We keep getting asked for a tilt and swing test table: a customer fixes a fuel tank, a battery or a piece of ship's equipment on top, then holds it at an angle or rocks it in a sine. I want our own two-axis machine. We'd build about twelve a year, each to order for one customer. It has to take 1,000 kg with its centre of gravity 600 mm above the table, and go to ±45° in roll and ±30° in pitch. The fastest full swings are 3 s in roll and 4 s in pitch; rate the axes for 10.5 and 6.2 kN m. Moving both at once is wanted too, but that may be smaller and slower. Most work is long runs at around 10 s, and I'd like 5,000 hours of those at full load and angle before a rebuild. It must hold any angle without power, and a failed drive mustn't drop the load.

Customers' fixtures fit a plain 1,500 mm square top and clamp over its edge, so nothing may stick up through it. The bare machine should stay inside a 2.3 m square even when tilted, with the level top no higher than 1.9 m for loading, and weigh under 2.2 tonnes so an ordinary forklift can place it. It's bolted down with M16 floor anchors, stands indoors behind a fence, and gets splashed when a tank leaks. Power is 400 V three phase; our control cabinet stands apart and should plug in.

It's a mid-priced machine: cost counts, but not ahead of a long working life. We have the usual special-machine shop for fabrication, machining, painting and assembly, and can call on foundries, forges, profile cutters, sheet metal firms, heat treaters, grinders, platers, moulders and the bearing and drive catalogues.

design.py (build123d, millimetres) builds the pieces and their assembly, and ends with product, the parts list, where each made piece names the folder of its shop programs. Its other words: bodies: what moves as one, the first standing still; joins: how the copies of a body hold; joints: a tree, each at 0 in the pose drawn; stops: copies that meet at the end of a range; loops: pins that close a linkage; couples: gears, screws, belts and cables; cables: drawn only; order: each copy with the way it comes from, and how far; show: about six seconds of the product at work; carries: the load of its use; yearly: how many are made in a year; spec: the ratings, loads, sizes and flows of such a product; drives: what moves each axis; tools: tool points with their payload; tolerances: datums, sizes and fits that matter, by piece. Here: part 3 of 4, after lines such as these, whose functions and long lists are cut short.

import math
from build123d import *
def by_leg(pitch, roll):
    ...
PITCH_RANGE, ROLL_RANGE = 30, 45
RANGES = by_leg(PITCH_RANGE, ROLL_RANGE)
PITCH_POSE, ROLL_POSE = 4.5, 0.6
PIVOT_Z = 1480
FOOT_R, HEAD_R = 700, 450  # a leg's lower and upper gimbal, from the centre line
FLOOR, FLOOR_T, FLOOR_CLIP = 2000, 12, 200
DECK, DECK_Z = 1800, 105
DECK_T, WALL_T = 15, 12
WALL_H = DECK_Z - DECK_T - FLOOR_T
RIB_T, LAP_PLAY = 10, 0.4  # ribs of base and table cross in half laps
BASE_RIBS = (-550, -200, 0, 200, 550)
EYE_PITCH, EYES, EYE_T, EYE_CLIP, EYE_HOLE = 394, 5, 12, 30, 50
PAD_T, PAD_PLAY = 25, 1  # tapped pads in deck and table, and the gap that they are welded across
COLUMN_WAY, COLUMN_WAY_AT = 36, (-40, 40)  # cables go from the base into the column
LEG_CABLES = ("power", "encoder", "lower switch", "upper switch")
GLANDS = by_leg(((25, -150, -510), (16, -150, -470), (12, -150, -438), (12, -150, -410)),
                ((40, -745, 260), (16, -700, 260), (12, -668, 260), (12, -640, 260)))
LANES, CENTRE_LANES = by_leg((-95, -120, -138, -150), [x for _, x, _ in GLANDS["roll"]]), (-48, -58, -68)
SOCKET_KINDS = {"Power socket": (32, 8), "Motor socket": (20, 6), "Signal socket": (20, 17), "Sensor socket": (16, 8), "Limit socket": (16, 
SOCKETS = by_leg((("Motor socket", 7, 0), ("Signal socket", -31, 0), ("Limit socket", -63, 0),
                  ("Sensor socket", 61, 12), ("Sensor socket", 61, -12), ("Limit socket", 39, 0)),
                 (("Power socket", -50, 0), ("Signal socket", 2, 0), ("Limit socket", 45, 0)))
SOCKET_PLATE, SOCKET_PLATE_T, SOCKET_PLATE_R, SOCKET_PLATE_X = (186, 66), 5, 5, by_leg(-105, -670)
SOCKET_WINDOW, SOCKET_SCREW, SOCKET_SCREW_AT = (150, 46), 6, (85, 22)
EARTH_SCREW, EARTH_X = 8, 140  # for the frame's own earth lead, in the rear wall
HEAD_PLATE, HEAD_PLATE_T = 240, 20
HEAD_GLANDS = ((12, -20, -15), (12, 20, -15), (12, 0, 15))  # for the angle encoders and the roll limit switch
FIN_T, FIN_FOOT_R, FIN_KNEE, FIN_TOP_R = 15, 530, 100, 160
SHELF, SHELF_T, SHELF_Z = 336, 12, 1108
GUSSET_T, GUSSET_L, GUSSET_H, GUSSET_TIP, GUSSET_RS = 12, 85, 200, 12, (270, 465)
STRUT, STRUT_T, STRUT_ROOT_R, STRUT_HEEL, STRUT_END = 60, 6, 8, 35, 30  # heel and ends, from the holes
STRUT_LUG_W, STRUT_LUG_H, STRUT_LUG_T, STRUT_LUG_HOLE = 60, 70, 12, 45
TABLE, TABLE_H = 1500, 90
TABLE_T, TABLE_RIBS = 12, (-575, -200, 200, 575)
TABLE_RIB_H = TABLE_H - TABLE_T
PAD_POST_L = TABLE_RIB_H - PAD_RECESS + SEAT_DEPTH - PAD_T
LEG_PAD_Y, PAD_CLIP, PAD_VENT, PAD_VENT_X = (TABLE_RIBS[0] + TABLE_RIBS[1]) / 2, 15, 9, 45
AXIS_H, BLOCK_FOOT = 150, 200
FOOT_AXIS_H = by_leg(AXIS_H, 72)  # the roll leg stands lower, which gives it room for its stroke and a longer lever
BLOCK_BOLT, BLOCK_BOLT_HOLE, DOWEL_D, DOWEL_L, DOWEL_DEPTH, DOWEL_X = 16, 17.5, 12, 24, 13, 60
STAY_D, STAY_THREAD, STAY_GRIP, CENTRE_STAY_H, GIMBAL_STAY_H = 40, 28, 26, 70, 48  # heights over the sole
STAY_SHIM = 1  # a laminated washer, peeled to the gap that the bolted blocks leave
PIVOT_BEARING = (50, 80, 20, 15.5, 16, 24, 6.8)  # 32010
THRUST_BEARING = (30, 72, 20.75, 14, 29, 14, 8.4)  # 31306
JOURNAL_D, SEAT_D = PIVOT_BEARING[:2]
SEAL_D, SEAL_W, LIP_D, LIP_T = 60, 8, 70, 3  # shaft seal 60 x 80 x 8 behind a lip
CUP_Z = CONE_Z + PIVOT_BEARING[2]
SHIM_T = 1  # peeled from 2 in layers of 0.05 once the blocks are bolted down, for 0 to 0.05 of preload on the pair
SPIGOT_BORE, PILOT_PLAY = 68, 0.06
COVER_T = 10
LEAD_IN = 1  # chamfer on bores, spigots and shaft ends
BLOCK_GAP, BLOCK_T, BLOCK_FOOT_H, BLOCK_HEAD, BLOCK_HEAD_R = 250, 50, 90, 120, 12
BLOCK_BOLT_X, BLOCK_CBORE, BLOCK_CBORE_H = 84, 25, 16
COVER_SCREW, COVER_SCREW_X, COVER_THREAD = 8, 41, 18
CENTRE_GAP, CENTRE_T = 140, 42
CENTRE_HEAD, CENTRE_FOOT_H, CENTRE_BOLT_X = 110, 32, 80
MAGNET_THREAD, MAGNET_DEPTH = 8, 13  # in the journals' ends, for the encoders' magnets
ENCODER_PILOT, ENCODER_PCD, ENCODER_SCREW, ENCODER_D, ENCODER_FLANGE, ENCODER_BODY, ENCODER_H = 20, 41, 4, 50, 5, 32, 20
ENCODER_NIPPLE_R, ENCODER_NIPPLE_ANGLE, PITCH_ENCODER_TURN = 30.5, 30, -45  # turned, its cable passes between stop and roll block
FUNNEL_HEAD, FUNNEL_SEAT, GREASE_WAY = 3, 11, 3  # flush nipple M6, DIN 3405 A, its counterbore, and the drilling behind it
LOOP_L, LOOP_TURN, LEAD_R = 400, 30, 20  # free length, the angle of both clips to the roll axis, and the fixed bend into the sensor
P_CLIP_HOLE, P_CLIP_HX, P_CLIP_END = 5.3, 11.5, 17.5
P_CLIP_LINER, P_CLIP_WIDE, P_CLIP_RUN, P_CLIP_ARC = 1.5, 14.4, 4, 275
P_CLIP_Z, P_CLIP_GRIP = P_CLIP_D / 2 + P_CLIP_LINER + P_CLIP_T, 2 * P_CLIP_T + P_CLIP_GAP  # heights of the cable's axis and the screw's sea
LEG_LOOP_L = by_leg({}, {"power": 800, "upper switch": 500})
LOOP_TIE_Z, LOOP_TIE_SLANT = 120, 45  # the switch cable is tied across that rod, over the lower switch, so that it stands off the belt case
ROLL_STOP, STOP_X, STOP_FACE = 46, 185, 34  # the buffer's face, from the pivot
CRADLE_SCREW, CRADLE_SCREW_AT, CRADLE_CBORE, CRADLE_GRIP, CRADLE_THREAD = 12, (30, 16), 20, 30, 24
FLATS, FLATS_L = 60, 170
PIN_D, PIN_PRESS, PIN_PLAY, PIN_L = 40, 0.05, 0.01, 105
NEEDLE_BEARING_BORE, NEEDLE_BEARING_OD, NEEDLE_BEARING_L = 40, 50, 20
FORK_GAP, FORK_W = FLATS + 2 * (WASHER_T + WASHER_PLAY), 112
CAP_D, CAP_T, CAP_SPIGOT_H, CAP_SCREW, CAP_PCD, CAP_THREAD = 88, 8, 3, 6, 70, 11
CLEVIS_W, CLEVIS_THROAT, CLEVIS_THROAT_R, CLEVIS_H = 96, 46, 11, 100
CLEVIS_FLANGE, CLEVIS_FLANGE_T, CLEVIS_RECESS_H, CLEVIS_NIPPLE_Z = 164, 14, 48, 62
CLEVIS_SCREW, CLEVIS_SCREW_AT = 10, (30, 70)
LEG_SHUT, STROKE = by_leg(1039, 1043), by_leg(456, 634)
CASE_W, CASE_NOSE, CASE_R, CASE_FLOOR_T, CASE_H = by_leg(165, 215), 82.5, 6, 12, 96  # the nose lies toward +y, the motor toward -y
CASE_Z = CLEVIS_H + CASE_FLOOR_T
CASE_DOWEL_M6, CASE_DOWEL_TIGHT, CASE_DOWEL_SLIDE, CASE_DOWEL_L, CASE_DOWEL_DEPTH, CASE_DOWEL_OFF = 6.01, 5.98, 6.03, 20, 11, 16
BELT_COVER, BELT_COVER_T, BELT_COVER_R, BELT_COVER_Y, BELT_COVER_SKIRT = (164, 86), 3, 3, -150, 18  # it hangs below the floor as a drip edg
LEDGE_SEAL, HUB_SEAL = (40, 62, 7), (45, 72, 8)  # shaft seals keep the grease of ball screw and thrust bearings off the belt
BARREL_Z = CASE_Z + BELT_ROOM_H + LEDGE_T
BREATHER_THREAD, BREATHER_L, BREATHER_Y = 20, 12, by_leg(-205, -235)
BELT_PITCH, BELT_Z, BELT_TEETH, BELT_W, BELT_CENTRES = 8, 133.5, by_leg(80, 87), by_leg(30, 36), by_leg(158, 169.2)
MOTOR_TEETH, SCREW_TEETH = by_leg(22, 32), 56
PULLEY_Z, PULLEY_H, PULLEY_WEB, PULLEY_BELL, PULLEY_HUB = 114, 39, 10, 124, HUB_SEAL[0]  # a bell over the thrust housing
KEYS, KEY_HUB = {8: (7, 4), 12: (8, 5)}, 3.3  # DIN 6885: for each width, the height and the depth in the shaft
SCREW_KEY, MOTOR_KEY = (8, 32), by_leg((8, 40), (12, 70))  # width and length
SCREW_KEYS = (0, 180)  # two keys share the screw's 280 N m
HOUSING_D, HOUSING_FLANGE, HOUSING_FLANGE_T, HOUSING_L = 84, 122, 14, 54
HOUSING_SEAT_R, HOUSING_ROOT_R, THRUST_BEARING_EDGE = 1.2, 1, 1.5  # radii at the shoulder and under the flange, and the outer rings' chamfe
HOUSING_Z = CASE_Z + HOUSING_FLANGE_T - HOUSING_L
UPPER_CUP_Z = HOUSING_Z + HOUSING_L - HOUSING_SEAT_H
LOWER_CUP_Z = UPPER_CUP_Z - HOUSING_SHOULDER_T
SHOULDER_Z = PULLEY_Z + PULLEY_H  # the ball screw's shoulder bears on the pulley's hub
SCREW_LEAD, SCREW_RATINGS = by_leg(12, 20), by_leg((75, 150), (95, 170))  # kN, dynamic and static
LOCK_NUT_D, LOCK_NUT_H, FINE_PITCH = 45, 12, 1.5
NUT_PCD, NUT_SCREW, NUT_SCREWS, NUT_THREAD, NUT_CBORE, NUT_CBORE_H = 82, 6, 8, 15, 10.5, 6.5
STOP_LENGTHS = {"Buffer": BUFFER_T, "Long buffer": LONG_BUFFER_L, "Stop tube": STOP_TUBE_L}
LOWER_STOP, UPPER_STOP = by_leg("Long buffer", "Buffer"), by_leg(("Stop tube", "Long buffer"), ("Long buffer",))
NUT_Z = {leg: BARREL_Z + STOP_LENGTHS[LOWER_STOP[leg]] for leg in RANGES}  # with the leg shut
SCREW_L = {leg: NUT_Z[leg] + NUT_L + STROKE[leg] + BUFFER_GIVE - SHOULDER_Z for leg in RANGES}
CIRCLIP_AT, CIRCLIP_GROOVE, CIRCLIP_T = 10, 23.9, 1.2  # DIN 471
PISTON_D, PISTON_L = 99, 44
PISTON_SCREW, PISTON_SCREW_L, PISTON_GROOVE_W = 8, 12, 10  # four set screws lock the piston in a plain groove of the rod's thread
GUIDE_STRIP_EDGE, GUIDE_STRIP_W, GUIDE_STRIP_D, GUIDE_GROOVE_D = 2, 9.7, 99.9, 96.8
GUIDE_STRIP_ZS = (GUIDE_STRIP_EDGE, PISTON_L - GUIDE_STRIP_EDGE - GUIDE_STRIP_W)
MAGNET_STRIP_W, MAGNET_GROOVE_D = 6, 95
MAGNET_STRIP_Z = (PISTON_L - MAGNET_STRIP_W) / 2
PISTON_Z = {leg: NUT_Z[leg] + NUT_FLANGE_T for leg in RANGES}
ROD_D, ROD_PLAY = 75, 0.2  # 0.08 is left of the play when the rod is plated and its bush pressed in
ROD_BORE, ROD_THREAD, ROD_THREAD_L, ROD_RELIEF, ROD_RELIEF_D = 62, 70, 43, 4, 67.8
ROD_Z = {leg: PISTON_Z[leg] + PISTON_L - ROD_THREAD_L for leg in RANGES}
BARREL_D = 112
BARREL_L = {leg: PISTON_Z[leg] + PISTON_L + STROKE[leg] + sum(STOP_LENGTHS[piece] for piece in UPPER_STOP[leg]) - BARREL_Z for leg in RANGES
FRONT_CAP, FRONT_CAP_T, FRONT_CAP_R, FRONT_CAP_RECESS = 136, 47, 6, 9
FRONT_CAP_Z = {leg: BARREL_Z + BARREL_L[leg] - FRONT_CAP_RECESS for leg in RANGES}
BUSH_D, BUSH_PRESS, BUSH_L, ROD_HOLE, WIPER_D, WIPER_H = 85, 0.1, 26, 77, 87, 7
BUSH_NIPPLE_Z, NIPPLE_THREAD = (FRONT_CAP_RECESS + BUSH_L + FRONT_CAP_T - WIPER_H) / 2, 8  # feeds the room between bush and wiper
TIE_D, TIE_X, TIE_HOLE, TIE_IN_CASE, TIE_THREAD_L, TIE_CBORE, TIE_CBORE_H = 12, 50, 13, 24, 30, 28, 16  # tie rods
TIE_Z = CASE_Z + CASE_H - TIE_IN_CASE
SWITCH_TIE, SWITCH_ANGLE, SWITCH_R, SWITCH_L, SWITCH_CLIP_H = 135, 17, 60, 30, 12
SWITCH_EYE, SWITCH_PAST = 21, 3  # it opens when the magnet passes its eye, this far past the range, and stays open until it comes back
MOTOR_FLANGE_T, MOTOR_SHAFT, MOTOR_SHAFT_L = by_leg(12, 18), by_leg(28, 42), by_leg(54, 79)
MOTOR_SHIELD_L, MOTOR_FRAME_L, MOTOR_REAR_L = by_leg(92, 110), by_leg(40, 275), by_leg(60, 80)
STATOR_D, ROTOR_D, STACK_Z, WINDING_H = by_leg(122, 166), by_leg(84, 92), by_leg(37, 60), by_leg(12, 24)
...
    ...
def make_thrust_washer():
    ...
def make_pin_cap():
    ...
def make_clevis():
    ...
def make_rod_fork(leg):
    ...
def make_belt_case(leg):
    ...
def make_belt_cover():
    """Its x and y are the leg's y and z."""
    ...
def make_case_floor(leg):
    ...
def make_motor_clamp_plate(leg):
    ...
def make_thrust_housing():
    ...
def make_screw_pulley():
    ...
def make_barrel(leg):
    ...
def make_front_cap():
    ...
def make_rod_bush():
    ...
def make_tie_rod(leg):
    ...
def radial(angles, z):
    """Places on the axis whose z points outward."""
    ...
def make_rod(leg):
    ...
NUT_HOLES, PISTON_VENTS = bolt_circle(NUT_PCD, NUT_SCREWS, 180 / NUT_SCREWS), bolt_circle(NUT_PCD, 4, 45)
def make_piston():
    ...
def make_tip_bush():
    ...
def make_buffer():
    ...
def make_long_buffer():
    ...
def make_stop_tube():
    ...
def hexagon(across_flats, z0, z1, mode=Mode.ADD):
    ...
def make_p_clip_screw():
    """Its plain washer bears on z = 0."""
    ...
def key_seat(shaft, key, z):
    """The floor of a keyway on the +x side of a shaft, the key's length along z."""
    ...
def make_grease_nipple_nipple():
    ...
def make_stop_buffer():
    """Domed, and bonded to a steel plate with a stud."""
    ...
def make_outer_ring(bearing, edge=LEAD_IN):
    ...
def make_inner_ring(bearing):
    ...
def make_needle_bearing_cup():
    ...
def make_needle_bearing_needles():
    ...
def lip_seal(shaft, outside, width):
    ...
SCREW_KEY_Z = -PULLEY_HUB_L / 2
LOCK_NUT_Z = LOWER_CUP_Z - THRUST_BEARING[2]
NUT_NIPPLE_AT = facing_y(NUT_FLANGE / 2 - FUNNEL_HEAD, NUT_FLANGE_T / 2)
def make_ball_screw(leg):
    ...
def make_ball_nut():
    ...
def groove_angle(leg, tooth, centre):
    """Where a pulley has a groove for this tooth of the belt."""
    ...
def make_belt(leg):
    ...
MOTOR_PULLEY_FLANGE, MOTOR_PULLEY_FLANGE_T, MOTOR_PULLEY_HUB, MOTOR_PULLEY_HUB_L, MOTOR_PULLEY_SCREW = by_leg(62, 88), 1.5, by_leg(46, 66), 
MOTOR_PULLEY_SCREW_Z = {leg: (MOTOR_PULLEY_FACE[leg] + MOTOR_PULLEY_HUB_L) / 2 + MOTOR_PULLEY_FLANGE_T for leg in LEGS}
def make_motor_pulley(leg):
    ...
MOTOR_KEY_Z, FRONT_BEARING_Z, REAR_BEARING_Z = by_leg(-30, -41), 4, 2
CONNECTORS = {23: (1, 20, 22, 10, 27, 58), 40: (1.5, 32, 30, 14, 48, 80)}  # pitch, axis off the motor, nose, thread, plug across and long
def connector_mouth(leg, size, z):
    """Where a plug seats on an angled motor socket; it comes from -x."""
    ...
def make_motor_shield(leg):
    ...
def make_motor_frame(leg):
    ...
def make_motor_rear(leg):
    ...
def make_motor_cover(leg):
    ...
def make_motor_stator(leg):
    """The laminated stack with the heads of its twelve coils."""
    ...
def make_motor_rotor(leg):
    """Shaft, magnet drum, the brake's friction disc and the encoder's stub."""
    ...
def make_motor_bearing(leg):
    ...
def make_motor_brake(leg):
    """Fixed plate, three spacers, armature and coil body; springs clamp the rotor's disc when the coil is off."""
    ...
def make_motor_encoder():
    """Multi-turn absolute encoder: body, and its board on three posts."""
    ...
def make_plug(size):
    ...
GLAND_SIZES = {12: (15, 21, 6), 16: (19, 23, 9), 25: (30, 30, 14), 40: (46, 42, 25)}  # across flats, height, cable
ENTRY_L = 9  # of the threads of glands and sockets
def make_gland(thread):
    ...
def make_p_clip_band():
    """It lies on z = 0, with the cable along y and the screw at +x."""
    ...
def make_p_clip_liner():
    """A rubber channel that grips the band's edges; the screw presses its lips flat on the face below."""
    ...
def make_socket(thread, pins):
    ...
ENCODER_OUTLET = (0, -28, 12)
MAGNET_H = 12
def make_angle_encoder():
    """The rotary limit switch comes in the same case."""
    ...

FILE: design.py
def make_encoder_magnet():
    with BuildPart() as magnet:
        Cylinder(MAGNET_THREAD / 2, 10, align=HIGH)
        hexagon(13, 0, MAGNET_H)
    return magnet.part


def make_limit_switch():
    """Clips round a tie rod, and holds its sensor against the barrel, whose axis is z."""
    tie = (TIE_X * math.sqrt(2), 0)
    with BuildPart() as switch:
        with BuildSketch():
            SlotCenterPoint([(a + b) / 2 for a, b in zip(tie, polar(SWITCH_R + 2, SWITCH_ANGLE))], tie, 7)
            with Locations(tie):
                Circle(TIE_D / 2 + 3)
                Circle(TIE_D / 2, mode=Mode.SUBTRACT)
        extrude(amount=SWITCH_CLIP_H)
        with Locations(Rot(0, 0, SWITCH_ANGLE) * Pos(SWITCH_R, 0)):
            Box(2 * SWITCH_R - BARREL_D - 0.2, 8, SWITCH_L, align=LOW)
    return switch.part


# ================================================================ where each copy goes, what holds it, and in which order
COPIES, JOINS, JOINTS, LOOPS, COUPLES, DRIVES, STOPS, CABLES = {}, [], [], [], [], [], [], []
HERE = Location()
UPRIGHT, OVER = Rot(90, 0, 0), Rot(180, 0, 0)
UP, DOWN = (0, 0, 1), (0, 0, -1)
CROSS_AT = Pos(0, 0, PIVOT_Z) * Rot(PITCH_POSE, 0, 0)
TABLE_AT = CROSS_AT * Rot(0, ROLL_POSE, 0)


def point(place, *p):
    return list((place * Pos(*p)).position) if p else list(place.position)


def way(place, direction):
    return list((place * Pos(*direction)).position - place.position)


def put(piece, body, place):
    COPIES.setdefault(piece, []).append((place, body))
    return f"{piece}-{len(COPIES[piece])}"


def own(leg, piece):
    """The name of a piece that the roll leg has in a size of its own."""
    return piece if leg == "pitch" else f"Roll {piece.lower()}"


def step(names, place, direction, travel):
    return {"put": [names] if isinstance(names, str) else names, "from": way(place, direction), "travel": travel}


def first(*names):
    return {"put": list(names)}


def group(name, steps, place, direction, travel):
    return [{"group": name, "steps": steps}, step("@" + name, place, direction, travel)]


def screws(piece, body, place, points, travel):
    """Screws whose heads bear on the plane z = 0 of this place."""
    return step([put(piece, body, place * Pos(*p)) for p in points], place, UP, travel)


def join(how, names, *others):
    JOINS.extend([a, b, how] for a in ([names] if isinstance(names, str) else names) for b in others)


def hinge(name, on, moves, place, axis, limits=None):
    JOINTS.append({"name": name, "type": "hinge", "on": on, "moves": moves, "at": point(place), "axis": way(place, axis), **({"range": limits} if limits else {})})

def rib_grid(piece, body, place, crossings, skin):
    """Ribs welded under a skin: first those with their slots down, then those across them."""
    along = [put(piece, body, place * Pos(0, y - RIB_T / 2) * Rot(-90, 0, 0)) for y in crossings]
    across = [put(piece, body, place * Rot(0, 0, 90) * Pos(0, y + RIB_T / 2) * UPRIGHT) for y in crossings]
    join("weld", along + across, skin)
    join("weld", along, *across)
    return along, across


# Welded plates are drawn touching, without root gaps and beads
def fit_base():
    """MAG fillet welds. The base is built upside down on its deck; the floor plate is welded through its windows."""
    deck = put("Deck", "frame", Pos(0, 0, DECK_Z - DECK_T))
    floor = put("Floor plate", "frame", HERE)
    feet = {leg: [put("Deck pad", "frame", place * Pos(0, 0, DECK_Z - PAD_T)) for place in places] for leg, places in DECK_PADS.items()}
    pads = feet["pitch"] + feet["roll"]
    along, across = rib_grid("Base rib", "frame", Pos(0, 0, FLOOR_T + WALL_H / 2), BASE_RIBS, deck)
    walls = [put("Socket wall" if a == 180 else "Base wall", "frame", Rot(0, 0, a) * Pos(0, WALL_T - DECK / 2, FLOOR_T) * UPRIGHT) for a in QUARTERS]
    join("weld", pads + walls, deck)
    join("weld", along + across + walls, floor)
    join("weld", across, walls[0], walls[2])
    join("weld", along, walls[1], walls[3])
    eyes = []
    for a, wall in zip(QUARTERS, walls):
        row = [put("Eye", "frame", Rot(0, 0, a - 90) * Pos(DECK / 2, y + EYE_T / 2, FLOOR_T) * UPRIGHT) for y in EYE_XS]
        join("weld", row, wall, floor)
        eyes += row
    steps = [first(deck), step(pads, HERE, DOWN, 40), step(along, HERE, DOWN, 100), step(across, HERE, DOWN, 100),
             *[step(wall, HERE, DOWN, 100) for wall in walls], step(floor, HERE, DOWN, 40), step(eyes, HERE, UP, 120)]
    return deck, feet, [{"group": "base", "steps": steps}, first("@base")]


def fit_pedestal(deck):
    diagonals = [Rot(0, 0, 45 + a) * Pos(0, 0, DECK_Z) for a in QUARTERS]
    column = put("Column", "frame", Pos(0, 0, DECK_Z))
    head = put("Head plate", "frame", Pos(0, 0, HEAD_Z - HEAD_PLATE_T))
    fins = [put("Fin", "frame", place * Pos(0, FIN_T / 2) * UPRIGHT) for place in diagonals]
    join("weld", [column, *fins], deck, head)
    join("weld", fins, column)
    steps = [step(column, HERE, UP, 50), step(fins, HERE, UP, COLUMN_L + 20)]
    for k, a in enumerate(QUARTERS):
        shelf = put("Shelf", "frame", Rot(0, 0, a) * Pos(0, 0, SHELF_Z))
        join("weld", shelf, column, fins[k - 1], fins[k])
        steps.append(step(shelf, Rot(0, 0, a), (1, 0, 0), 150))
    gussets = []
    for place, fin in zip(diagonals, fins):
        row = [put("Gusset", "frame", place * Pos(r, 0) * Rot(0, 0, side * 90) * Pos(FIN_T / 2, GUSSET_T / 2) * UPRIGHT) for r in GUSSET_RS for side in SIDES]
        join("weld", row, fin, deck)
        gussets += row
    lugs = [put("Strut lug", "frame", Rot(0, 0, a) * Pos(x, STRUT_LUG_T - TABLE / 2, DECK_Z) * UPRIGHT) for a, x in STRUT_LUGS]
    join("weld", lugs, deck)
    return head, [*steps, step(gussets, HERE, UP, 400), step(lugs, HERE, UP, 40), step(head, HERE, UP, 40)]


def fit_strut():
    """Stowed on its two lugs at the right of the deck, with the bolts and nuts that it is used with."""
    at = Rot(0, 0, 90) * Pos(0, -TABLE / 2, DECK_Z + STRUT_LUG_HOLE) * UPRIGHT
    holes = [(side * STRUT_PITCH / 2, 0) for side in SIDES]
    return [step(put("Strut", "frame", at), at, UP, 60), screws("Strut screw", "frame", at * Pos(0, 0, STRUT_T), holes, 50),
            step([put("Tie nut", "frame", at * Pos(x, y, -STRUT_LUG_T) * OVER) for x, y in holes], at, DOWN, 40)]


def fit_table():
    top = put("Table top", "table", TABLE_AT * Pos(0, 0, TABLE_Z + TABLE_RIB_H))
    along, across = rib_grid("Table rib", "table", TABLE_AT * Pos(0, 0, TABLE_Z + TABLE_RIB_H / 2), TABLE_RIBS, top)
    rims = [put("Table rim", "table", TABLE_AT * Rot(0, 0, a) * Pos(0, RIB_T - TABLE / 2, TABLE_Z) * UPRIGHT) for a in QUARTERS]
    places = {"centre": TABLE_AT * Rot(0, 0, 90) * Pos(0, 0, PAD_Z), **{leg: TABLE_AT * Rot(0, 0, a) * Pos(0, LEG_PAD_Y, PAD_Z) for leg, a in LEGS.items()}}
    pads = {key: put("Leg pad" if key in LEGS else "Centre pad", "table", place) for key, place in places.items()}
    posts = [put("Pad post", "table", place * Pos(0, 0, PAD_T)) for place in places.values()]
    stops_at = [TABLE_AT * Rot(0, 0, a) * Pos(STOP_X, 0, STOP_POST_Z) for a in (0, 180)]
    stops = [put("Stop post", "table", place) for place in stops_at]
    buffers = [put("Stop buffer", "table", place * OVER) for place in stops_at]
    join("weld", rims + posts, top)
    join("weld", across, rims[0], rims[2])
    join("weld", along, rims[1], rims[3])
    join("weld", pads["centre"], *along[1:3], *across[1:3], *stops)
    join("weld", pads["pitch"], *along[:2], *across[1:3])
    join("weld", pads["roll"], *along[1:3], *across[2:], stops[1])
    join("weld", stops[0], across[1])
    join("weld", stops[1], across[2])
    return pads, [first(top), *[step(names, TABLE_AT, DOWN, 100) for names in (along, across, *rims, posts, list(pads.values()), stops, buffers)]]


def block_places(place, gap):
    """A pair of blocks under a place whose x is their shaft."""
    return [place * Rot(0, 0, side * 90) * UPRIGHT * Pos(0, 0, gap / 2) for side in SIDES]


def fit_block(piece, cover, at, body, shaft, shaft_body, turn=0):
    """The steps that slide one block with seal and bearing onto its shaft, and those that close it once it is bolted down."""
    gimbal = cover == "Gimbal cover"
    face = at * Pos(0, 0, BLOCK_T if gimbal else CENTRE_T) * Rot(0, 0, turn)
    outside = face * Pos(0, 0, COVER_T)
    block = put(piece, body, at)
    seal = put("Shaft seal", body, at * Pos(0, 0, LIP_T))
    cup = put("Pivot bearing outer ring", body, at * Pos(0, 0, CUP_Z) * OVER)
    cone = put("Pivot bearing inner ring", shaft_body, at * Pos(0, 0, CUP_Z) * OVER)
    join("press", seal, block)  # the outer ring slides in its seat, so that the block finds its pins and the cover sets the preload
    join("press", cone, shaft)
    cover_screws = ("Gimbal cover screw", corners(COVER_SCREW_X, COVER_SCREW_X)) if gimbal else ("Centre cover screw", CENTRE_HOLES)
    nipple = ("Flush nipple", (0, 0, -FUNNEL_HEAD)) if gimbal else ("Grease nipple", ENCODER_NIPPLE if cover == "Encoder cover" else (0, 0))
    return ([*group(block.lower(), [first(block), step(seal, at, UP, 60)], at, UP, 50), step([cup, cone], at, UP, 50)],
            [step(put("Bearing shim", body, at * Pos(0, 0, CUP_Z)), at, UP, 30), step(put(cover, body, face), at, UP, 30),
             screws(cover_screws[0], body, outside, cover_screws[1], 35), screws(nipple[0], body, outside, [nipple[1]], 15)])


def fit_stay(piece, body, place, gap, height):
    """Slid in from the side between the pair of blocks under this place, after they are bolted down."""
    middle = place * Pos(0, 0, height - AXIS_H) * Rot(0, 90, 0)
    stay, shim = put(piece, body, middle * Pos(0, 0, -STAY_SHIM / 2)), put("Stay shim", body, middle * Pos(0, 0, gap / 2 - STAY_SHIM))
    return [step(stay, place, (0, 1, 0), 150), step(shim, place, (0, 1, 0), 150),
            *[screws("Block screw", body, at * Pos(0, 0, STAY_GRIP), [(0, height - AXIS_H)], 80) for at in block_places(place, gap)]]


def bolt_down(place, body, plates, piece, holes, axis_h=AXIS_H, pins_from_below=False):
    """Pins in the plate under each block, and the bolts of the pair of blocks under this place, which are brought in from each block's outside."""
    sole_at, gimbal, pins = place * Pos(0, 0, -axis_h), holes is GIMBAL_BOLTS, []
    path = lambda lift, i, j: [way(place, (0, 0, lift)), way(place, (i * TABLE / 2, j * TABLE / 2, 0))]
    for side, plate in zip(SIDES, (plates[0], plates[-1])):
        pair = [put("Dowel" if y > 0 else "Diamond pin", body, sole_at * Pos(x, y, -DOWEL_L / 2)) for x, y in (GIMBAL_DOWELS if gimbal else CENTRE_DOWELS) if x * side > 0]
        join("press", pair, plate)
        pins.append({"put": pair, "path": path(-35, side, 0)} if pins_from_below else step(pair, place, UP, 35))
    seat, lift, outward = (BLOCK_FOOT_H - BLOCK_CBORE_H, 130, [(side, 0) for side in SIDES]) if gimbal else (CENTRE_FOOT_H, 55, corners(1, 1))
    return pins, [{"put": [put(piece, body, sole_at * Pos(x, y, seat)) for x, y in holes if x * i > 0 and y * j >= 0], "path": path(lift, i, j)} for i, j in outward]


LOWER_JOINT, UPPER_JOINT = Pos(0, 0, PIVOT_Z), TABLE_AT * Rot(0, 0, 90) * OVER
SENSOR_AT = {}


def fit_centre_joint():
    """The steps that put the four blocks on the cross, and those that finish each axis."""
    cross = put("Cross", "cross", CROSS_AT)
    steps, closing = [first(cross)], by_leg([], [])
    encoder, switch = ("Angle encoder", "Encoder magnet"), ("Rotary limit switch", "Switch magnet")
    for axis, piece, place, body, sensors in (("pitch", "Centre block", LOWER_JOINT, "frame", (None, encoder)), ("roll", "Roll block", UPPER_JOINT, "table", (encoder, switch))):
        for at, sensor in zip(block_places(place, CENTRE_GAP), sensors):
            turn = PITCH_ENCODER_TURN if sensor and axis == "pitch" else 0
            slide_on, close = fit_block(piece, "Encoder cover" if sensor else "Centre cover", at, body, cross, "cross", turn)
            steps += slide_on
            closing[axis] += close
            if sensor:
                face = SENSOR_AT[axis, sensor[0]] = at * Pos(0, 0, CENTRE_T + COVER_T) * Rot(0, 0, turn)
                closing[axis] += [step(put(sensor[1], "cross", at * Pos(0, 0, CUP_Z)), at, UP, 35), step(put(sensor[0], body, face), at, UP, 15),
                                  screws("Encoder screw", body, face * Pos(0, 0, ENCODER_FLANGE), ENCODER_HOLES, 45)]
    closing["pitch"] += fit_stay("Centre stay", "frame", LOWER_JOINT, CENTRE_GAP, CENTRE_STAY_H)
    for at in block_places(LOWER_JOINT, CENTRE_GAP):
        closing["pitch"] += [step(put("Stop cradle", "frame", at * Pos(0, 0, CENTRE_T)), at, UP, 30),
                             screws("Cradle screw", "frame", at * Pos(0, 0, CENTRE_T + CRADLE_GRIP), CRADLE_HOLES, 100)]
    # Each axis has its whole range at full load. When both move, the controller holds the second to 60% of its range, and roll to
    # periods of 5 s and more, which the ranges don't say
    hinge("pitch", "frame", "cross", CROSS_AT, (1, 0, 0), [-PITCH_RANGE - PITCH_POSE, PITCH_RANGE - PITCH_POSE])
    hinge("roll", "cross", "table", CROSS_AT, (0, 1, 0), [-ROLL_RANGE - ROLL_POSE, ROLL_RANGE - ROLL_POSE])
    return steps, closing


def gimbal_frames(mount, along):
    """Frames of the shaft (x along it, y along its pin) and of the fork (z along the leg) at one gimbal."""
    shaft = Vector(way(mount, (1, 0, 0)))
    pin = along.cross(shaft).normalized()
    return Plane(mount.position, shaft, shaft.cross(pin)).location, Plane(mount.position, pin.cross(along), along).location


def fit_gimbal(shaft_at, shaft_body, fork, fork_at, fork_body, mouth, blocks, blocks_at, blocks_body):
    shaft = put("Gimbal shaft", shaft_body, shaft_at * Rot(0, 90, 0))
    pin = put("Gimbal pin", shaft_body, shaft_at * UPRIGHT)
    join("press", pin, shaft)
    cheeks = [fork_at * Rot(side * 90, 0, 0) for side in SIDES]
    washers = [put("Thrust washer", shaft_body, cheek * Pos(0, 0, FLATS / 2)) for cheek in cheeks]
    steps = [step(shaft, fork_at, mouth, 110), step(washers, fork_at, mouth, 90), step(pin, cheeks[0], UP, 120)]
    for cheek in cheeks:
        seat = cheek * Pos(0, 0, PIN_L / 2 - NEEDLE_BEARING_L)
        cup = put("Needle bearing cup", fork_body, seat)
        join("press", cup, fork)
        steps += [step([cup, put("Needle bearing needles", shaft_body, seat)], cheek, UP, 35),
                  step(put("Pin cap", fork_body, cheek * Pos(0, 0, FORK_W / 2)), cheek, UP, 15),
                  screws("Pin cap screw", fork_body, cheek * Pos(0, 0, FORK_W / 2 + CAP_T), CAP_HOLES, 25),
                  screws("Flush nipple", fork_body, cheek, [(0, 0, FORK_W / 2 + CAP_T - FUNNEL_HEAD)], 15)]
    closing = []
    for at in block_places(blocks_at, BLOCK_GAP):
        slide_on, close = fit_block(blocks, "Gimbal cover", at, blocks_body, shaft, shaft_body)
        steps += slide_on
        closing += close
    return steps, closing


def fit_motor(leg, at, spin):
    """The motor with its key and pulley."""
    name, body, rotor = f"{leg.title()} motor", f"{leg} cylinder", f"{leg} rotor"
    rear = at * Pos(0, 0, MOTOR_SHIELD_L[leg] + MOTOR_FRAME_L[leg])
    end = rear * Pos(0, 0, MOTOR_REAR_L[leg])
    places = (("shield", at), ("frame", at * Pos(0, 0, MOTOR_SHIELD_L[leg])), ("stator", at * Pos(0, 0, STACK_Z[leg])), ("brake housing", rear),
              ("brake", rear * Pos(0, 0, BRAKE_Z[leg])), ("encoder", end), ("cover", end),
              ("bearing", at * Pos(0, 0, FRONT_BEARING_Z)), ("bearing", rear * Pos(0, 0, REAR_BEARING_Z)))
    parts = [put(f"{name} {part}", body, place) for part, place in places] + [put(f"{name} rotor", rotor, spin)]
    wheel, (height, sunk) = spin * Pos(0, 0, BELT_Z - MOTOR_Z[leg]), KEYS[MOTOR_KEY[leg][0]]
    key = put(own(leg, "Motor key"), rotor, spin * key_seat(MOTOR_SHAFT[leg], MOTOR_KEY[leg], MOTOR_KEY_Z[leg]).location)
    pulley = put(own(leg, "Motor pulley"), rotor, wheel)
    lock = put("Pulley set screw", rotor, wheel * Pos(MOTOR_SHAFT[leg] / 2 - sunk + height + MOTOR_PULLEY_SCREW, 0, MOTOR_PULLEY_SCREW_Z[leg]) * Rot(0, 90, 0))
    return pulley, [first(*parts), step(key, spin, (1, 0, 0), 15), step(pulley, spin, DOWN, 70), step(lock, spin, (1, 0, 0), 15)]


def fit_stop(body, seat, place, pieces):
    """A stack that ends in a buffer, each piece bonded to the one before; z points from the seat into the barrel."""
    stack = []
    for piece in pieces:
        stack.append(put(piece, body, place))
        place = place * Pos(0, 0, STOP_LENGTHS[piece])
    for below, above in zip([seat] + stack, stack):
        join("glue", above, below)
    return stack[-1], [step(piece, place, UP, 60) for piece in stack]


def fit_cylinder(leg, at, rod_at):
    """at is the lower pin and rod_at the upper one, both with z along the leg."""
    body, rod_body, screw_body, name = f"{leg} cylinder", f"{leg} rod", f"{leg} screw", leg.title()
    shut = rod_at * Pos(0, 0, -LEG_SHUT[leg])  # heights on the rod are those of the shut leg
    level = lambda z, place=at: place * Pos(0, 0, z)
    centres, cap_z, piston_at, nut_at = BELT_CENTRES[leg], FRONT_CAP_Z[leg], level(PISTON_Z[leg], shut), level(NUT_Z[leg], shut)
    belt_at = at * Pos(0, -centres, BELT_Z) * Rot(0, 0, 90)
    spin = at * Rot(0, 0, 90 + groove_angle(leg, BELT_TEETH[leg] // 2 - 5, centres))
    motor_at = at * Pos(0, -centres, MOTOR_Z[leg])
    rotor_at = motor_at * Rot(0, 0, 90 + groove_angle(leg, BELT_TEETH[leg] - 5, 0))
    nipple = lambda on, place: screws("Flush nipple", on, place, [(0, 0)], 15)

    # rod, front cap and piston
    rod, fork = put(own(leg, "Rod"), rod_body, level(ROD_Z[leg], shut)), put(own(leg, "Rod fork"), rod_body, rod_at)
    cap, bush = put("Front cap", body, level(cap_z)), put("Rod bush", body, level(cap_z + FRONT_CAP_RECESS))
    wiper = put("Wiper", body, level(cap_z + FRONT_CAP_T - WIPER_H))
    upper_buffer, upper_stop = fit_stop(body, cap, level(BARREL_Z + BARREL_L[leg]) * OVER, UPPER_STOP[leg])
    piston = put("Piston", rod_body, piston_at)
    strips = [put("Guide strip", rod_body, level(z, piston_at)) for z in GUIDE_STRIP_ZS] + [put("Magnet strip", rod_body, level(MAGNET_STRIP_Z, piston_at))]
    join("weld", fork, rod)
    join("press", [bush, wiper], cap)
    # The piston is drilled at assembly: tightened on its own welded rod, scribed in line with the fork's pin, taken off, drilled from
    # that line and tightened to it again. So the nut's nipple faces the barrel's port, and its flats the rod's vents. Under load the
    # thread's friction alone is 1.5 times the nut's torque; the set screws, shut in by the magnet strip, hold it as the load reverses.
    steps = [first(rod), step(fork, at, UP, 20),
             *group(f"{leg} cap", [first(cap), step(bush, at, DOWN, 50), step(wiper, at, UP, 20), *upper_stop,
                                   nipple(body, at * facing_y(FRONT_CAP / 2, cap_z + BUSH_NIPPLE_Z))], at, DOWN, 600),
             step(piston, at, DOWN, 60),
             *[screws("Piston set screw", rod_body, piston_at * place, [(0, 0, ROD_RELIEF_D / 2 + PISTON_SCREW_L)], 25) for place in radial(QUARTERS, PISTON_L / 2)],
             {"put": strips, "in_place": "wound"}]

    # ball screw
    screw, nut = put(f"{name} ball screw", screw_body, level(SHOULDER_Z, spin)), put(f"{name} ball nut", rod_body, nut_at)
    tip = level(SHOULDER_Z + SCREW_L[leg], spin)
    circlip = put("Circlip", screw_body, level(CIRCLIP_AT, tip))
    join("snap", circlip, screw)
    steps += [*group(f"{leg} ball screw", [first(screw, nut), step(put("Tip bush", screw_body, tip), at, UP, 30), step(circlip, at, UP, 15),
                                           nipple(rod_body, nut_at * NUT_NIPPLE_AT)], at, DOWN, 520),
              screws("Nut screw", rod_body, level(NUT_CBORE_H, nut_at) * OVER, NUT_HOLES, 35)]

    # barrel, belt case and tie rods
    case, ledge_seal = put(own(leg, "Belt case"), body, level(CASE_Z)), put("Ledge seal", body, level(BARREL_Z - LEDGE_SEAL[2]))
    join("press", ledge_seal, case)
    lower_buffer, lower_stop = fit_stop(body, case, level(BARREL_Z), [LOWER_STOP[leg]])
    ties = screws(own(leg, "Tie rod"), body, level(TIE_Z), corners(TIE_X, TIE_X), 35)
    magnet = [PISTON_Z[leg] + PISTON_L / 2 + stroke_at(leg, side * RANGES[leg]) for side in (-1, 1)]
    switch_at = [at * Rot(0, 0, SWITCH_TIE) * Pos(0, 0, z) * turn * Pos(0, 0, SWITCH_PAST - SWITCH_EYE) for z, turn in zip(magnet, (OVER, HERE))]
    switches = [put("Limit switch", body, place) for place in switch_at]
    join("clamp", switches, ties["put"][1])
    nuts_at = level(cap_z + FRONT_CAP_T - TIE_CBORE_H)
    steps += [step(put(own(leg, "Barrel"), body, level(BARREL_Z)), at, DOWN, 880),
              *group(f"{leg} case", [first(case), step(ledge_seal, at, UP, 60), *lower_stop, ties, step(switches[0], at, UP, 760), step(switches[1], at, UP, 220)], at, DOWN, 920),
              *[{"put": [put("Tie nut", body, nuts_at * Pos(side * TIE_X, y)) for y in (TIE_X, -TIE_X)],
                 "path": [way(at, (0, 0, 25)), way(at, (side * FRONT_CAP, 0, 0))]} for side in SIDES],
              screws("Port plug", body, at * facing_y(BARREL_D / 2, PORT_Z[leg]), [(0, 0)], 15)]

    # motor and belt
    small, motor = fit_motor(leg, motor_at * Rot(0, 0, MOTOR_TURN[leg]), rotor_at)
    belt, large = put(own(leg, "Belt"), body, belt_at), put("Screw pulley", screw_body, level(PULLEY_Z, spin))
    steps += [*group(f"{leg} motor", motor, at, UP, 110),
              step(put(own(leg, "Motor clamp plate"), body, level(-MOTOR_DECK_T[leg] - CLAMP_PLATE_T[leg], motor_at)), at, DOWN, 80),
              screws(own(leg, "Motor screw"), body, level(MOTOR_Z[leg] + MOTOR_FLANGE_T[leg]), MOTOR_SCREWS[leg], 60),
              screws(own(leg, "Draw screw"), body, at * Pos(0, CASE_END[leg], DRAW_Z[leg]) * UPRIGHT, [(0, 0)], 45)]
    for side in (spin * Rot(0, 0, a) for a in SCREW_KEYS):
        key = put("Screw key", screw_body, side * key_seat(THRUST_BEARING[0], SCREW_KEY, SHOULDER_Z + SCREW_KEY_Z).location)
        steps.append({"put": [key], "path": [way(side, (10, 0, 0)), way(at, (0, 0, -100))]})
    steps += [{"put": [belt], "in_place": "wound"},  # endless: looped over the small pulley, then the large one is pushed into it
              step(large, at, DOWN, 110)]

    # thrust bearings, case floor and clevis; these come off for a new belt, with the table propped
    housing, floor = put("Thrust housing", body, level(HOUSING_Z)), put(own(leg, "Case floor"), body, level(CLEVIS_H))
    bearings = [[put("Thrust bearing outer ring", body, place), put("Thrust bearing inner ring", screw_body, place)] for place in (level(UPPER_CUP_Z), level(LOWER_CUP_Z) * OVER)]
    hub_seal = put("Hub seal", body, level(HOUSING_Z + HOUSING_L) * OVER)
    (near, far), pins_at = CASE_DOWELS[leg], level(CASE_Z - CASE_DOWEL_L / 2)
    across = Rot(0, 0, math.degrees(math.atan2(far[1] - near[1], far[0] - near[0])) + 90)  # the diamond's lands lie across the line of the pins
    dowels = step([put("Case dowel", body, pins_at * Pos(*near)), put("Case diamond pin", body, pins_at * Pos(*far) * across)], at, UP, 20)
    join("press", dowels["put"], floor)
    join("press", hub_seal, housing)
    for cup, cone in bearings:
        join("press", cup, housing)
        join("press", cone, screw)
    underside = lambda z, points: (level(z) * OVER, [(x, -y) for x, y in points])
    clevis = put("Clevis", body, at)
    steps += [*group(f"{leg} floor", [first(floor), dowels, step(housing, at, UP, 60),
                                      screws("Housing screw", body, *underside(CLEVIS_H, HOUSING_HOLES), 35),
                                      screws("Breather", body, *underside(CLEVIS_H, [(0, BREATHER_Y[leg])]), 15),
                                      step(bearings[0], at, UP, 40), step(hub_seal, at, UP, 20)], at, DOWN, 90),
              screws("Case screw", body, *underside(CLEVIS_H, CASE_SCREWS[leg]), 40), step(bearings[1], at, DOWN, 50),
              step(put("Lock nut", screw_body, level(LOCK_NUT_Z - LOCK_NUT_H, spin)), at, DOWN, 25), step(clevis, at, DOWN, 60),
              screws("Clevis screw", body, *underside(CLEVIS_H - CLEVIS_FLANGE_T, corners(*CLEVIS_SCREW_AT)), 35),
              nipple(body, at * facing_y(FORK_W / 2 - FUNNEL_HEAD, CLEVIS_NIPPLE_Z))]

    # belt covers, once the belt is tensioned
    for side in SIDES:
        middle = at * Plane.YZ.offset(side * (CASE_W[leg] + BELT_COVER_T) / 2).location
        outside = middle * Rot(90 - side * 90, 0, 0) * Pos(0, 0, BELT_COVER_T / 2)
        steps += [step(put("Belt cover", body, level(-BELT_COVER_T / 2, middle)), outside, UP, 15),
                  screws("Belt cover screw", body, outside, [(y, side * z) for y, z in BELT_COVER_HOLES], 15)]

    hinge(f"{leg} screw", body, screw_body, at, UP)
    hinge(f"{leg} rotor", body, f"{leg} rotor", motor_at, UP)
    # The rod turns with its fork by up to 28 deg in the barrel, which adds 0.9 mm of stroke that the ratio leaves out
    COUPLES.extend([{"follows": f"{leg} screw", "drive": f"{leg} stroke.slide", "ratio": -360 / SCREW_LEAD[leg], "between": [screw, nut], "unit": True},
                    {"follows": f"{leg} rotor", "drive": f"{leg} screw", "between": [small, large], "belt": belt}])
    length = (rod_at.position - at.position).length
    ends = [LEG_SHUT[leg] - length, LEG_SHUT[leg] + STROKE[leg] - length]
    STOPS.extend({"joint": f"{leg} stroke.slide", "at": end, "between": pair} for end, pair in zip(ends, ([nut, lower_buffer], [piston, upper_buffer])))
    return steps, clevis, fork, ends, motor_at * Rot(0, 0, MOTOR_TURN[leg]), switch_at


def lever(leg, angle):
    """A leg's lever arm about the pivot when its side of the table is raised by this angle."""
    out, up = polar(HEAD_R, angle)
    return (out * RISE[leg] + up * FOOT_R) / leg_length(leg, angle)


def drive(leg):
    # At stall torque the pitch rod gives 21 kN and the roll rod 41 kN; at peak 52 and 77. The roll leg's thrust loads the pitch axis too:
    # with 1000 kg the rods carry 18 and 38 kN at most within the 60% rule, and 38 and 45 kN with both axes at full angle.
    # The motor acts through belt, ball screw and leg, whose lever changes with the angle. The drive is named on the table's axis,
    # with the torques at the shortest lever and the speed with the table level
    feed = SCREW_LEAD[leg] * MOTOR_TEETH[leg] / SCREW_TEETH
    rated, peak = (round(torque * 2 * math.pi * EFFICIENCY / feed * lever(leg, -RANGES[leg]), -1) for torque in MOTOR_TORQUE[leg])
    return {"joint": leg, "by": [f"{leg.title()} motor stator-1", f"{leg.title()} motor rotor-1"], "rated": rated, "peak": peak,
            "speed": round(math.degrees(MOTOR_RPM[leg] / 60 * feed / lever(leg, 0))), "brake": True}


LEG_AT = {}


def fit_leg(leg, feet, pad):
    """The steps that stand the leg on the deck, its pins in the table, and the steps that fasten its head."""
    foot = Rot(0, 0, LEGS[leg]) * Pos(0, -FOOT_R, PIVOT_Z - RISE[leg])
    head = TABLE_AT * Rot(0, 0, LEGS[leg]) * Pos(0, -HEAD_R)
    along = (head.position - foot.position).normalized()
    (lower_shaft, at), (upper_shaft, rod_at) = gimbal_frames(foot, along), gimbal_frames(head, along)
    cylinder, rod, lower, upper = (f"{leg} {part}" for part in ("cylinder", "rod", "lower shaft", "upper shaft"))
    hinge(f"{leg} foot", "frame", lower, foot, (1, 0, 0))
    hinge(f"{leg} foot pin", lower, cylinder, at, (0, 1, 0))
    stroke = {"name": f"{leg} stroke", "type": "turn-slide", "on": cylinder, "moves": rod, "at": point(at, 0, 0, FRONT_CAP_Z[leg]), "axis": way(at, UP)}
    JOINTS.append(stroke)
    hinge(f"{leg} head", "table", upper, head, (1, 0, 0))
    LOOPS.extend({"between": [rod, upper], "at": point(rod_at, 0, side * (PIN_L - NEEDLE_BEARING_L) / 2, 0), "axis": way(rod_at, (0, 1, 0))} for side in SIDES)
    steps, clevis, fork, stroke["range"], motor_at, switch_at = fit_cylinder(leg, at, rod_at)
    foot_steps, foot_covers = fit_gimbal(lower_shaft, lower, clevis, at, cylinder, DOWN, own(leg, "Gimbal block"), foot, "frame")
    head_steps, head_covers = fit_gimbal(upper_shaft, upper, fork, rod_at, rod, UP, "Head block", head * OVER, "table")
    steps += foot_steps + head_steps
    LEG_AT[leg] = at, motor_at, switch_at
    DRIVES.append(drive(leg))
    foot_pins, foot_bolts = bolt_down(foot, "frame", feet, "Gimbal bolt", GIMBAL_BOLTS, FOOT_AXIS_H[leg])
    head_pins, head_bolts = bolt_down(head * OVER, "table", [pad], "Head bolt", GIMBAL_BOLTS)
    return ([*foot_pins, *group(f"{leg} leg", steps, HERE, UP, 30), *foot_bolts, *foot_covers], head_pins,
            [*head_bolts, *head_covers, *fit_stay("Gimbal stay", "table", head * OVER, BLOCK_GAP, GIMBAL_STAY_H)])


def cable(d, *through):
    CABLES.append({"d": d, "finish": "black rubber", "through": [[body, point(place, *p), way(place, heading)] for body, place, p, heading in through]})

def fit_sockets():
    """The sockets go into their plates on the bench. The cables are drawn in through the windows, and their contacts crimped on after."""
    wall, steps, backs = Pos(0, DECK / 2, FLOOR_T + WALL_H / 2) * Rot(0, 0, 180) * UPRIGHT, [], {}
    for leg, middle in SOCKET_PLATE_X.items():
        at = wall * Pos(-middle, 0)
        face = at * Pos(0, 0, SOCKET_PLATE_T)
        sockets = [put(kind, "frame", face * Pos(-x, z)) for kind, x, z in SOCKETS[leg]]
        steps += [*group(f"{leg} sockets", [first(put(own(leg, "Socket plate"), "frame", at)), step(sockets, wall, UP, 20)], wall, UP, 20),
                  screws("Socket plate screw", "frame", face, corners(*SOCKET_SCREW_AT), 20)]
        backs[leg] = [face * Pos(-x, z, -ENTRY_L) for _, x, z in SOCKETS[leg]]
    return [*steps, screws("Earth screw", "frame", wall, [(-EARTH_X, 0)], 20)], backs


def fit_p_clip(body, hole):
    """Gives the place of the cable's axis in the clip, and the steps that fasten it."""
    at = hole * Pos(-P_CLIP_HX, 0)
    return at * Pos(0, 0, P_CLIP_Z), [step([put("P-clip band", body, at), put("P-clip liner", body, at)], at, UP, 15),
                                      screws("P-clip screw", body, hole, [(0, 0, P_CLIP_GRIP)], 15)]


def service_loop(lower, upper):
    """The cable's way through both clips, along their y, and round the bend toward its sensor."""
    mouth, ahead = P_CLIP_WIDE / 2, (0, 1, 0)
    on = lambda clip, y: Vector(point(clip, 0, y))
    bights = (Bezier(on(lower, mouth), on(lower, 0.7 * reach), on(upper, -reach), on(upper, -mouth)) for reach in range(LOOP_L // 4, LOOP_L))
    bight = min(bights, key=lambda curve: abs(curve.length - LOOP_L))
    # The bight hangs free between the clips, and is drawn as moving with the cross
    return [*[("frame", lower, (0, y, 0), ahead) for y in (-mouth, mouth)],
            *[("cross", HERE, tuple(bight @ share), tuple(bight % share)) for share in (0.6, 0.7)],
            ("table", upper, (0, -mouth, 0), ahead),
            *[("table", upper * Pos(0, mouth, LEAD_R) * Rot(a, 0, 0), (0, 0, -LEAD_R), ahead) for a in (0, 30, 60, 90)]]


def leg_loop(gland, hold, length):
    """The bight of a cable with this free length from its gland's mouth to its first hold on a leg; it bows to the rear."""
    body, place, p, heading = hold
    end, ahead, reach = Vector(point(place, *p)), Vector(way(place, heading)), length / 3
    bights = (Bezier(gland, gland + Vector(UP) * reach, (gland + end) / 2 + (0, bow, 0), end - ahead * reach, end) for bow in range(length))
    bight = min(bights, key=lambda curve: abs(curve.length - length))
    # The bight stands free, and is drawn as moving with the leg
    return [(body, HERE, tuple(bight @ share), tuple(bight % share)) for share in (0.5, 0.65, 0.8)]


# Edge strip in the ribs' slots, the draw cords that stay beside the cables, and the ties that bundle them are left out
def fit_cables():
    glands = [put(f"Gland M{thread}", "frame", Pos(x, y, DECK_Z)) for thread, x, y in GLANDS["pitch"] + GLANDS["roll"]]
    glands += [put(f"Gland M{thread}", "frame", Pos(x, y, HEAD_Z)) for thread, x, y in HEAD_GLANDS]
    sockets, backs = fit_sockets()
    plugs, clips, height = [], [], FLOOR_T + WALL_H / 2
    fixed = lambda p, heading: ("frame", HERE, p, heading)
    through_ribs = lambda x, end: [fixed((x, rib, height), (0, -1, 0)) for rib in reversed(BASE_RIBS) if rib > end]
    for leg, (at, motor_at, switch_at) in LEG_AT.items():
        body, (size, z) = f"{leg} cylinder", POWER_SOCKET[leg]
        ends = []
        for plug, size, z in ((f"Plug M{size}", size, z), ("Signal plug", 23, MOTOR_FRAME_L[leg] + ENCODER_SOCKET_Z[leg])):
            mouth = motor_at * connector_mouth(leg, size, MOTOR_SHIELD_L[leg] + z)
            plugs.append(step(put(plug, body, mouth), mouth, UP, 20))
            ends.append([(body, mouth, (0, 0, CONNECTORS[size][5]), DOWN)])
        outlet = (*polar(SWITCH_R + 0.5, SWITCH_ANGLE), 0)
        low_switch = (at.inverse() * switch_at[0]).position.Z
        ends.append([(body, at, (-75, 95, low_switch + 50), (0.6, -0.8, 0)), (body, switch_at[0], outlet, UP)])
        ends.append([(body, at, (*polar(SWITCH_R + 0.5, SWITCH_TIE + SWITCH_ANGLE), low_switch + 135), UP), (body, switch_at[1], outlet, UP)])
        if leg == "roll":
            tie = at * Pos(-TIE_X, TIE_X - (TIE_D + GLAND_SIZES[12][2]) / 2 - 0.5, low_switch + LOOP_TIE_Z) * Rot(0, LOOP_TIE_SLANT, 0)
            ends[-1][:1] = [(body, tie * Pos(-LEAD_R, 0) * Rot(0, -a, 0), (LEAD_R, 0, 0), UP) for a in (0, LOOP_TIE_SLANT)]
        power, signal, limits = backs[leg][:3]
        for kind, (thread, x, y), lane, start, end in zip(LEG_CABLES, GLANDS[leg], LANES[leg], (power, signal, limits * Pos(-3, 0), limits * Pos(3, 0)), ends):
            _, gland_h, d = GLAND_SIZES[thread]
            bend = max(3.2 * d, 45)
            slant = Vector(lane - x, 200, 0).normalized()
            loop = leg_loop(Vector(x, y, DECK_Z + gland_h), end[0], LEG_LOOP_L[leg][kind]) if kind in LEG_LOOP_L[leg] else []
            cable(d, ("frame", start, (0, 0, 0), DOWN), *through_ribs(lane, y + 2 * bend),
                  fixed((x + slant.X * bend, y + slant.Y * bend, DECK_Z - ENTRY_L - bend), tuple(-slant)),
                  fixed((x, y, DECK_Z - ENTRY_L), UP), fixed((x, y, DECK_Z + gland_h + 10), UP), *loop, *end)
    for start, lane, (thread, x, y), ((axis, _), at) in zip(backs["pitch"][3:], CENTRE_LANES, HEAD_GLANDS, SENSOR_AT.items()):
        _, gland_h, d = GLAND_SIZES[thread]
        way_x, way_y, out = COLUMN_WAY_AT[0] + lane - CENTRE_LANES[1], COLUMN_WAY_AT[1], -math.copysign(1, y)
        rise = [("frame", start, (0, 0, 0), DOWN), *through_ribs(lane, way_y), fixed((way_x, way_y + 40, height), (0, -1, 0)), fixed((way_x, way_y, DECK_Z - DECK_T), UP),
                fixed((way_x, way_y, DECK_Z + 50), UP), fixed((x, y, HEAD_Z - 100), UP), fixed((x, y, HEAD_Z + gland_h), UP),
                fixed((x, y + 20 * out, HEAD_Z + gland_h + 20), (0, out, 0))]
        if axis == "pitch":
            cable(d, *rise, fixed((x, y + 105 * out, HEAD_Z + 8), (0, out, 0)),
                  fixed((-65, 125, HEAD_Z + 8), (-1, 0, 0)), fixed((-95, 125, HEAD_Z + 8), (-1, 0, 0)), fixed((-130, 118, HEAD_Z + 50), (-0.2, -0.3, 1)),
                  fixed((-134, 78, PIVOT_Z - 48), (0, -1, 0.4)), ("frame", at, ENCODER_OUTLET, (0, 1, 0)))
        else:
            lower, lower_steps = fit_p_clip("frame", Pos(0, 0, HEAD_Z - HEAD_PLATE_T) * HEAD_CLIPS_AT[SIDES.index(out)])
            upper, upper_steps = fit_p_clip("table", at * Pos(0, 0, -CENTRE_T - COVER_T) * ROLL_CLIP_AT)
            clips += upper_steps + lower_steps
            cable(d, *rise, *service_loop(lower, upper), ("table", at, ENCODER_OUTLET, (0, 1, 0)))
    return step(glands, HERE, UP, 20), [*clips, *sockets, *plugs]


def fit_machine():
    deck, feet, order = fit_base()
    head, pedestal = fit_pedestal(deck)
    pads, table = fit_table()
    joint, closing = fit_centre_joint()
    lower_pins, lower_bolts = bolt_down(LOWER_JOINT, "frame", [head], "Block screw", CENTRE_BOLTS, pins_from_below=True)
    upper_pins, upper_bolts = bolt_down(UPPER_JOINT, "table", [pads["centre"]], "Block screw", ROLL_BOLTS)
    standing, head_pins, heads = zip(*[fit_leg(leg, feet[leg], pads[leg]) for leg in LEGS])
    glands, connectors = fit_cables()
    table += [*upper_pins, *sum(head_pins, []), *group("centre joint", joint, TABLE_AT, DOWN, 60), *upper_bolts, *closing["roll"]]
    # The centre joint is bolted to the table while that lies on its face. Turned over, the table is set on the bare head plate, with
    # the centre blocks hanging plumb and the legs drawn in; the bolts line it up, and the pins are driven in from below. Each leg is then
    # wound out onto its own pins. The order shows the legs at their full length, and not the slings that hold them and the table
    return [*order, *pedestal, glands, *sum(standing, []), *group("table", table, TABLE_AT, UP, 60), *lower_bolts, *lower_pins, *sum(heads, []),
            *closing["pitch"], *fit_strut(), *connectors]


ORDER = fit_machine()


def copies(name, piece):
    return [place * piece for place, _ in COPIES[name]]


if __name__ == "__main__":
    assembly = Compound(children=[
        *copies("Floor plate", make_floor_plate()),  # Floor plate
        *copies("Deck", make_deck()),  # Deck
        *copies("Base wall", make_base_wall()),  # Base wall
        *copies("Socket wall", make_socket_wall()),  # Socket wall
        *copies("Socket plate", make_socket_plate("pitch")),  # Socket plate
        *copies("Roll socket plate", make_socket_plate("roll")),  # Roll socket plate
        *copies("Base rib", make_base_rib()),  # Base rib
        *copies("Deck pad", make_deck_pad()),  # Deck pad
        *copies("Eye", make_eye()),  # Eye
        *copies("Column", make_column()),  # Column
        *copies("Fin", make_fin()),  # Fin
        *copies("Shelf", make_shelf()),  # Shelf
        *copies("Gusset", make_gusset()),  # Gusset
        *copies("Strut lug", make_strut_lug()),  # Strut lug
        *copies("Strut", make_strut()),  # Strut
        *copies("Head plate", make_head_plate()),  # Head plate
        *copies("Table top", make_table_top()),  # Table top
        *copies("Table rim", make_table_rim()),  # Table rim
        *copies("Table rib", make_table_rib()),  # Table rib
        *copies("Centre pad", make_centre_pad()),  # Centre pad
        *copies("Leg pad", make_leg_pad()),  # Leg pad
        *copies("Pad post", make_column(PAD_POST_L)),  # Pad post
        *copies("Stop post", make_stop_post()),  # Stop post
        *copies("Stop cradle", make_stop_cradle()),  # Stop cradle
        *copies("Cross", make_cross()),  # Cross
        *copies("Centre block", make_centre_block()),  # Centre block
        *copies("Roll block", make_roll_block()),  # Roll block
        *copies("Centre stay", make_stay(CENTRE_GAP)),  # Centre stay
        *copies("Centre cover", make_centre_cover()),  # Centre cover
        *copies("Encoder cover", make_encoder_cover()),  # Encoder cover
        *copies("Gimbal block", make_gimbal_block()),  # Gimbal block
        *copies("Roll gimbal block", make_gimbal_block(FOOT_AXIS_H["roll"])),  # Roll gimbal block
        *copies("Head block", make_head_block()),  # Head block
        *copies("Gimbal stay", make_stay(BLOCK_GAP)),  # Gimbal stay
        *copies("Gimbal cover", make_gimbal_cover()),  # Gimbal cover
        *copies("Gimbal shaft", make_gimbal_shaft()),  # Gimbal shaft
        *copies("Gimbal pin", make_gimbal_pin()),  # Gimbal pin
        *copies("Thrust washer", make_thrust_washer()),  # Thrust washer
        *copies("Pin cap", make_pin_cap()),  # Pin cap
        *copies("Clevis", make_clevis()),  # Clevis
        *copies("Rod fork", make_rod_fork("pitch")),  # Rod fork
        *copies("Roll rod fork", make_rod_fork("roll")),  # Roll rod fork
        *copies("Belt case", make_belt_case("pitch")),  # Belt case
        *copies("Roll belt case", make_belt_case("roll")),  # Roll belt case
        *copies("Case floor", make_case_floor("pitch")),  # Case floor
        *copies("Roll case floor", make_case_floor("roll")),  # Roll case floor
        *copies("Motor clamp plate", make_motor_clamp_plate("pitch")),  # Motor clamp plate
        *copies("Roll motor clamp plate", make_motor_clamp_plate("roll")),  # Roll motor clamp plate
        *copies("Belt cover", make_belt_cover()),  # Belt cover
        *copies("Thrust housing", make_thrust_housing()),  # Thrust housing
        *copies("Screw pulley", make_screw_pulley()),  # Screw pulley
        *copies("Barrel", make_barrel("pitch")),  # Barrel
        *copies("Roll barrel", make_barrel("roll")),  # Roll barrel
        *copies("Front cap", make_front_cap()),  # Front cap
        *copies("Rod bush", make_rod_bush()),  # Rod bush
        *copies("Tie rod", make_tie_rod("pitch")),  # Tie rod
        *copies("Roll tie rod", make_tie_rod("roll")),  # Roll tie rod
        *copies("Rod", make_rod("pitch")),  # Rod
        *copies("Roll rod", make_rod("roll")),  # Roll rod
        *copies("Piston", make_piston()),  # Piston
        *copies("Tip bush", make_tip_bush()),  # Tip bush
        *copies("Buffer", make_buffer()),  # Buffer
        *copies("Long buffer", make_long_buffer()),  # Long buffer
        *copies("Stop tube", make_stop_tube()),  # Stop tube
        *copies("Pivot bearing outer ring", make_outer_ring(PIVOT_BEARING)),  # Pivot bearing outer ring
        *copies("Pivot bearing inner ring", make_inner_ring(PIVOT_BEARING)),  # Pivot bearing inner ring
        *copies("Thrust bearing outer ring", make_outer_ring(THRUST_BEARING, THRUST_BEARING_EDGE)),  # Thrust bearing outer ring
        *copies("Thrust bearing inner ring", make_inner_ring(THRUST_BEARING)),  # Thrust bearing inner ring
        *copies("Needle bearing cup", make_needle_bearing_cup()),  # Needle bearing cup
        *copies("Needle bearing needles", make_needle_bearing_needles()),  # Needle bearing needles
        *copies("Bearing shim", ring(SEAT_D - 0.2, SPIGOT_BORE, SHIM_T)),  # Bearing shim
        *copies("Stay shim", ring(STAY_D - 2 * LEAD_IN, BLOCK_BOLT_HOLE, STAY_SHIM)),  # Stay shim
        *copies("Stop buffer", make_stop_buffer()),  # Stop buffer
        *copies("Ledge seal", lip_seal(*LEDGE_SEAL)),  # Ledge seal
        *copies("Hub seal", lip_seal(*HUB_SEAL)),  # Hub seal
        *copies("Shaft seal", lip_seal(SEAL_D, SEAT_D, SEAL_W)),  # Shaft seal
        *copies("Wiper", lip_seal(ROD_D - ROD_PLAY, WIPER_D, WIPER_H)),  # Wiper
        *copies("Guide strip", ring(GUIDE_STRIP_D, GUIDE_GROOVE_D, GUIDE_STRIP_W)),  # Guide strip
        *copies("Magnet strip", ring(PISTON_D, MAGNET_GROOVE_D, MAGNET_STRIP_W)),  # Magnet strip
        *copies("Pitch ball screw", make_ball_screw("pitch")),  # Pitch ball screw
        *copies("Pitch ball nut", make_ball_nut()),  # Pitch ball nut
        *copies("Roll ball screw", make_ball_screw("roll")),  # Roll ball screw
        *copies("Roll ball nut", make_ball_nut()),  # Roll ball nut
        *copies("Belt", make_belt("pitch")),  # Belt
        *copies("Roll belt", make_belt("roll")),  # Roll belt
        *copies("Motor pulley", make_motor_pulley("pitch")),  # Motor pulley
        *copies("Roll motor pulley", make_motor_pulley("roll")),  # Roll motor pulley
        *copies("Pitch motor shield", make_motor_shield("pitch")),  # Pitch motor shield
        *copies("Pitch motor frame", make_motor_frame("pitch")),  # Pitch motor frame
        *copies("Pitch motor stator", make_motor_stator("pitch")),  # Pitch motor stator
        *copies("Pitch motor rotor", make_motor_rotor("pitch")),  # Pitch motor rotor
        *copies("Pitch motor bearing", make_motor_bearing("pitch")),  # Pitch motor bearing
        *copies("Pitch motor brake housing", make_motor_rear("pitch")),  # Pitch motor brake housing
        *copies("Pitch motor brake", make_motor_brake("pitch")),  # Pitch motor brake
        *copies("Pitch motor encoder", make_motor_encoder()),  # Pitch motor encoder
        *copies("Pitch motor cover", make_motor_cover("pitch")),  # Pitch motor cover
        *copies("Roll motor shield", make_motor_shield("roll")),  # Roll motor shield
        *copies("Roll motor frame", make_motor_frame("roll")),  # Roll motor frame
        *copies("Roll motor stator", make_motor_stator("roll")),  # Roll motor stator
        *copies("Roll motor rotor", make_motor_rotor("roll")),  # Roll motor rotor
        *copies("Roll motor bearing", make_motor_bearing("roll")),  # Roll motor bearing
        *copies("Roll motor brake housing", make_motor_rear("roll")),  # Roll motor brake housing
        *copies("Roll motor brake", make_motor_brake("roll")),  # Roll motor brake
        *copies("Roll motor encoder", make_motor_encoder()),  # Roll motor encoder
        *copies("Roll motor cover", make_motor_cover("roll")),  # Roll motor cover
        *copies("Angle encoder", make_angle_encoder()),  # Angle encoder
        *copies("Encoder magnet", make_encoder_magnet()),  # Encoder magnet
        *copies("Rotary limit switch", make_angle_encoder()),  # Rotary limit switch
        *copies("Switch magnet", make_encoder_magnet()),  # Switch magnet
        *copies("Limit switch", make_limit_switch()),  # Limit switch
        *copies("Plug M23", make_plug(23)),  # Plug M23
        *copies("Plug M40", make_plug(40)),  # Plug M40
        *copies("Signal plug", make_plug(23)),  # Signal plug
        *copies("Power socket", make_socket(*SOCKET_KINDS["Power socket"])),  # Power socket
        *copies("Motor socket", make_socket(*SOCKET_KINDS["Motor socket"])),  # Motor socket
        *copies("Signal socket", make_socket(*SOCKET_KINDS["Signal socket"])),  # Signal socket
        *copies("Sensor socket", make_socket(*SOCKET_KINDS["Sensor socket"])),  # Sensor socket
        *copies("Limit socket", make_socket(*SOCKET_KINDS["Limit socket"])),  # Limit socket
        *copies("Gland M12", make_gland(12)),  # Gland M12
        *copies("Gland M16", make_gland(16)),  # Gland M16
        *copies("Gland M25", make_gland(25)),  # Gland M25
        *copies("Gland M40", make_gland(40)),  # Gland M40
        *copies("P-clip band", make_p_clip_band()),  # P-clip band
        *copies("P-clip liner", make_p_clip_liner()),  # P-clip liner
        *copies("P-clip screw", make_p_clip_screw()),  # P-clip screw
        *copies("Grease nipple", make_grease_nipple_nipple()),  # Grease nipple
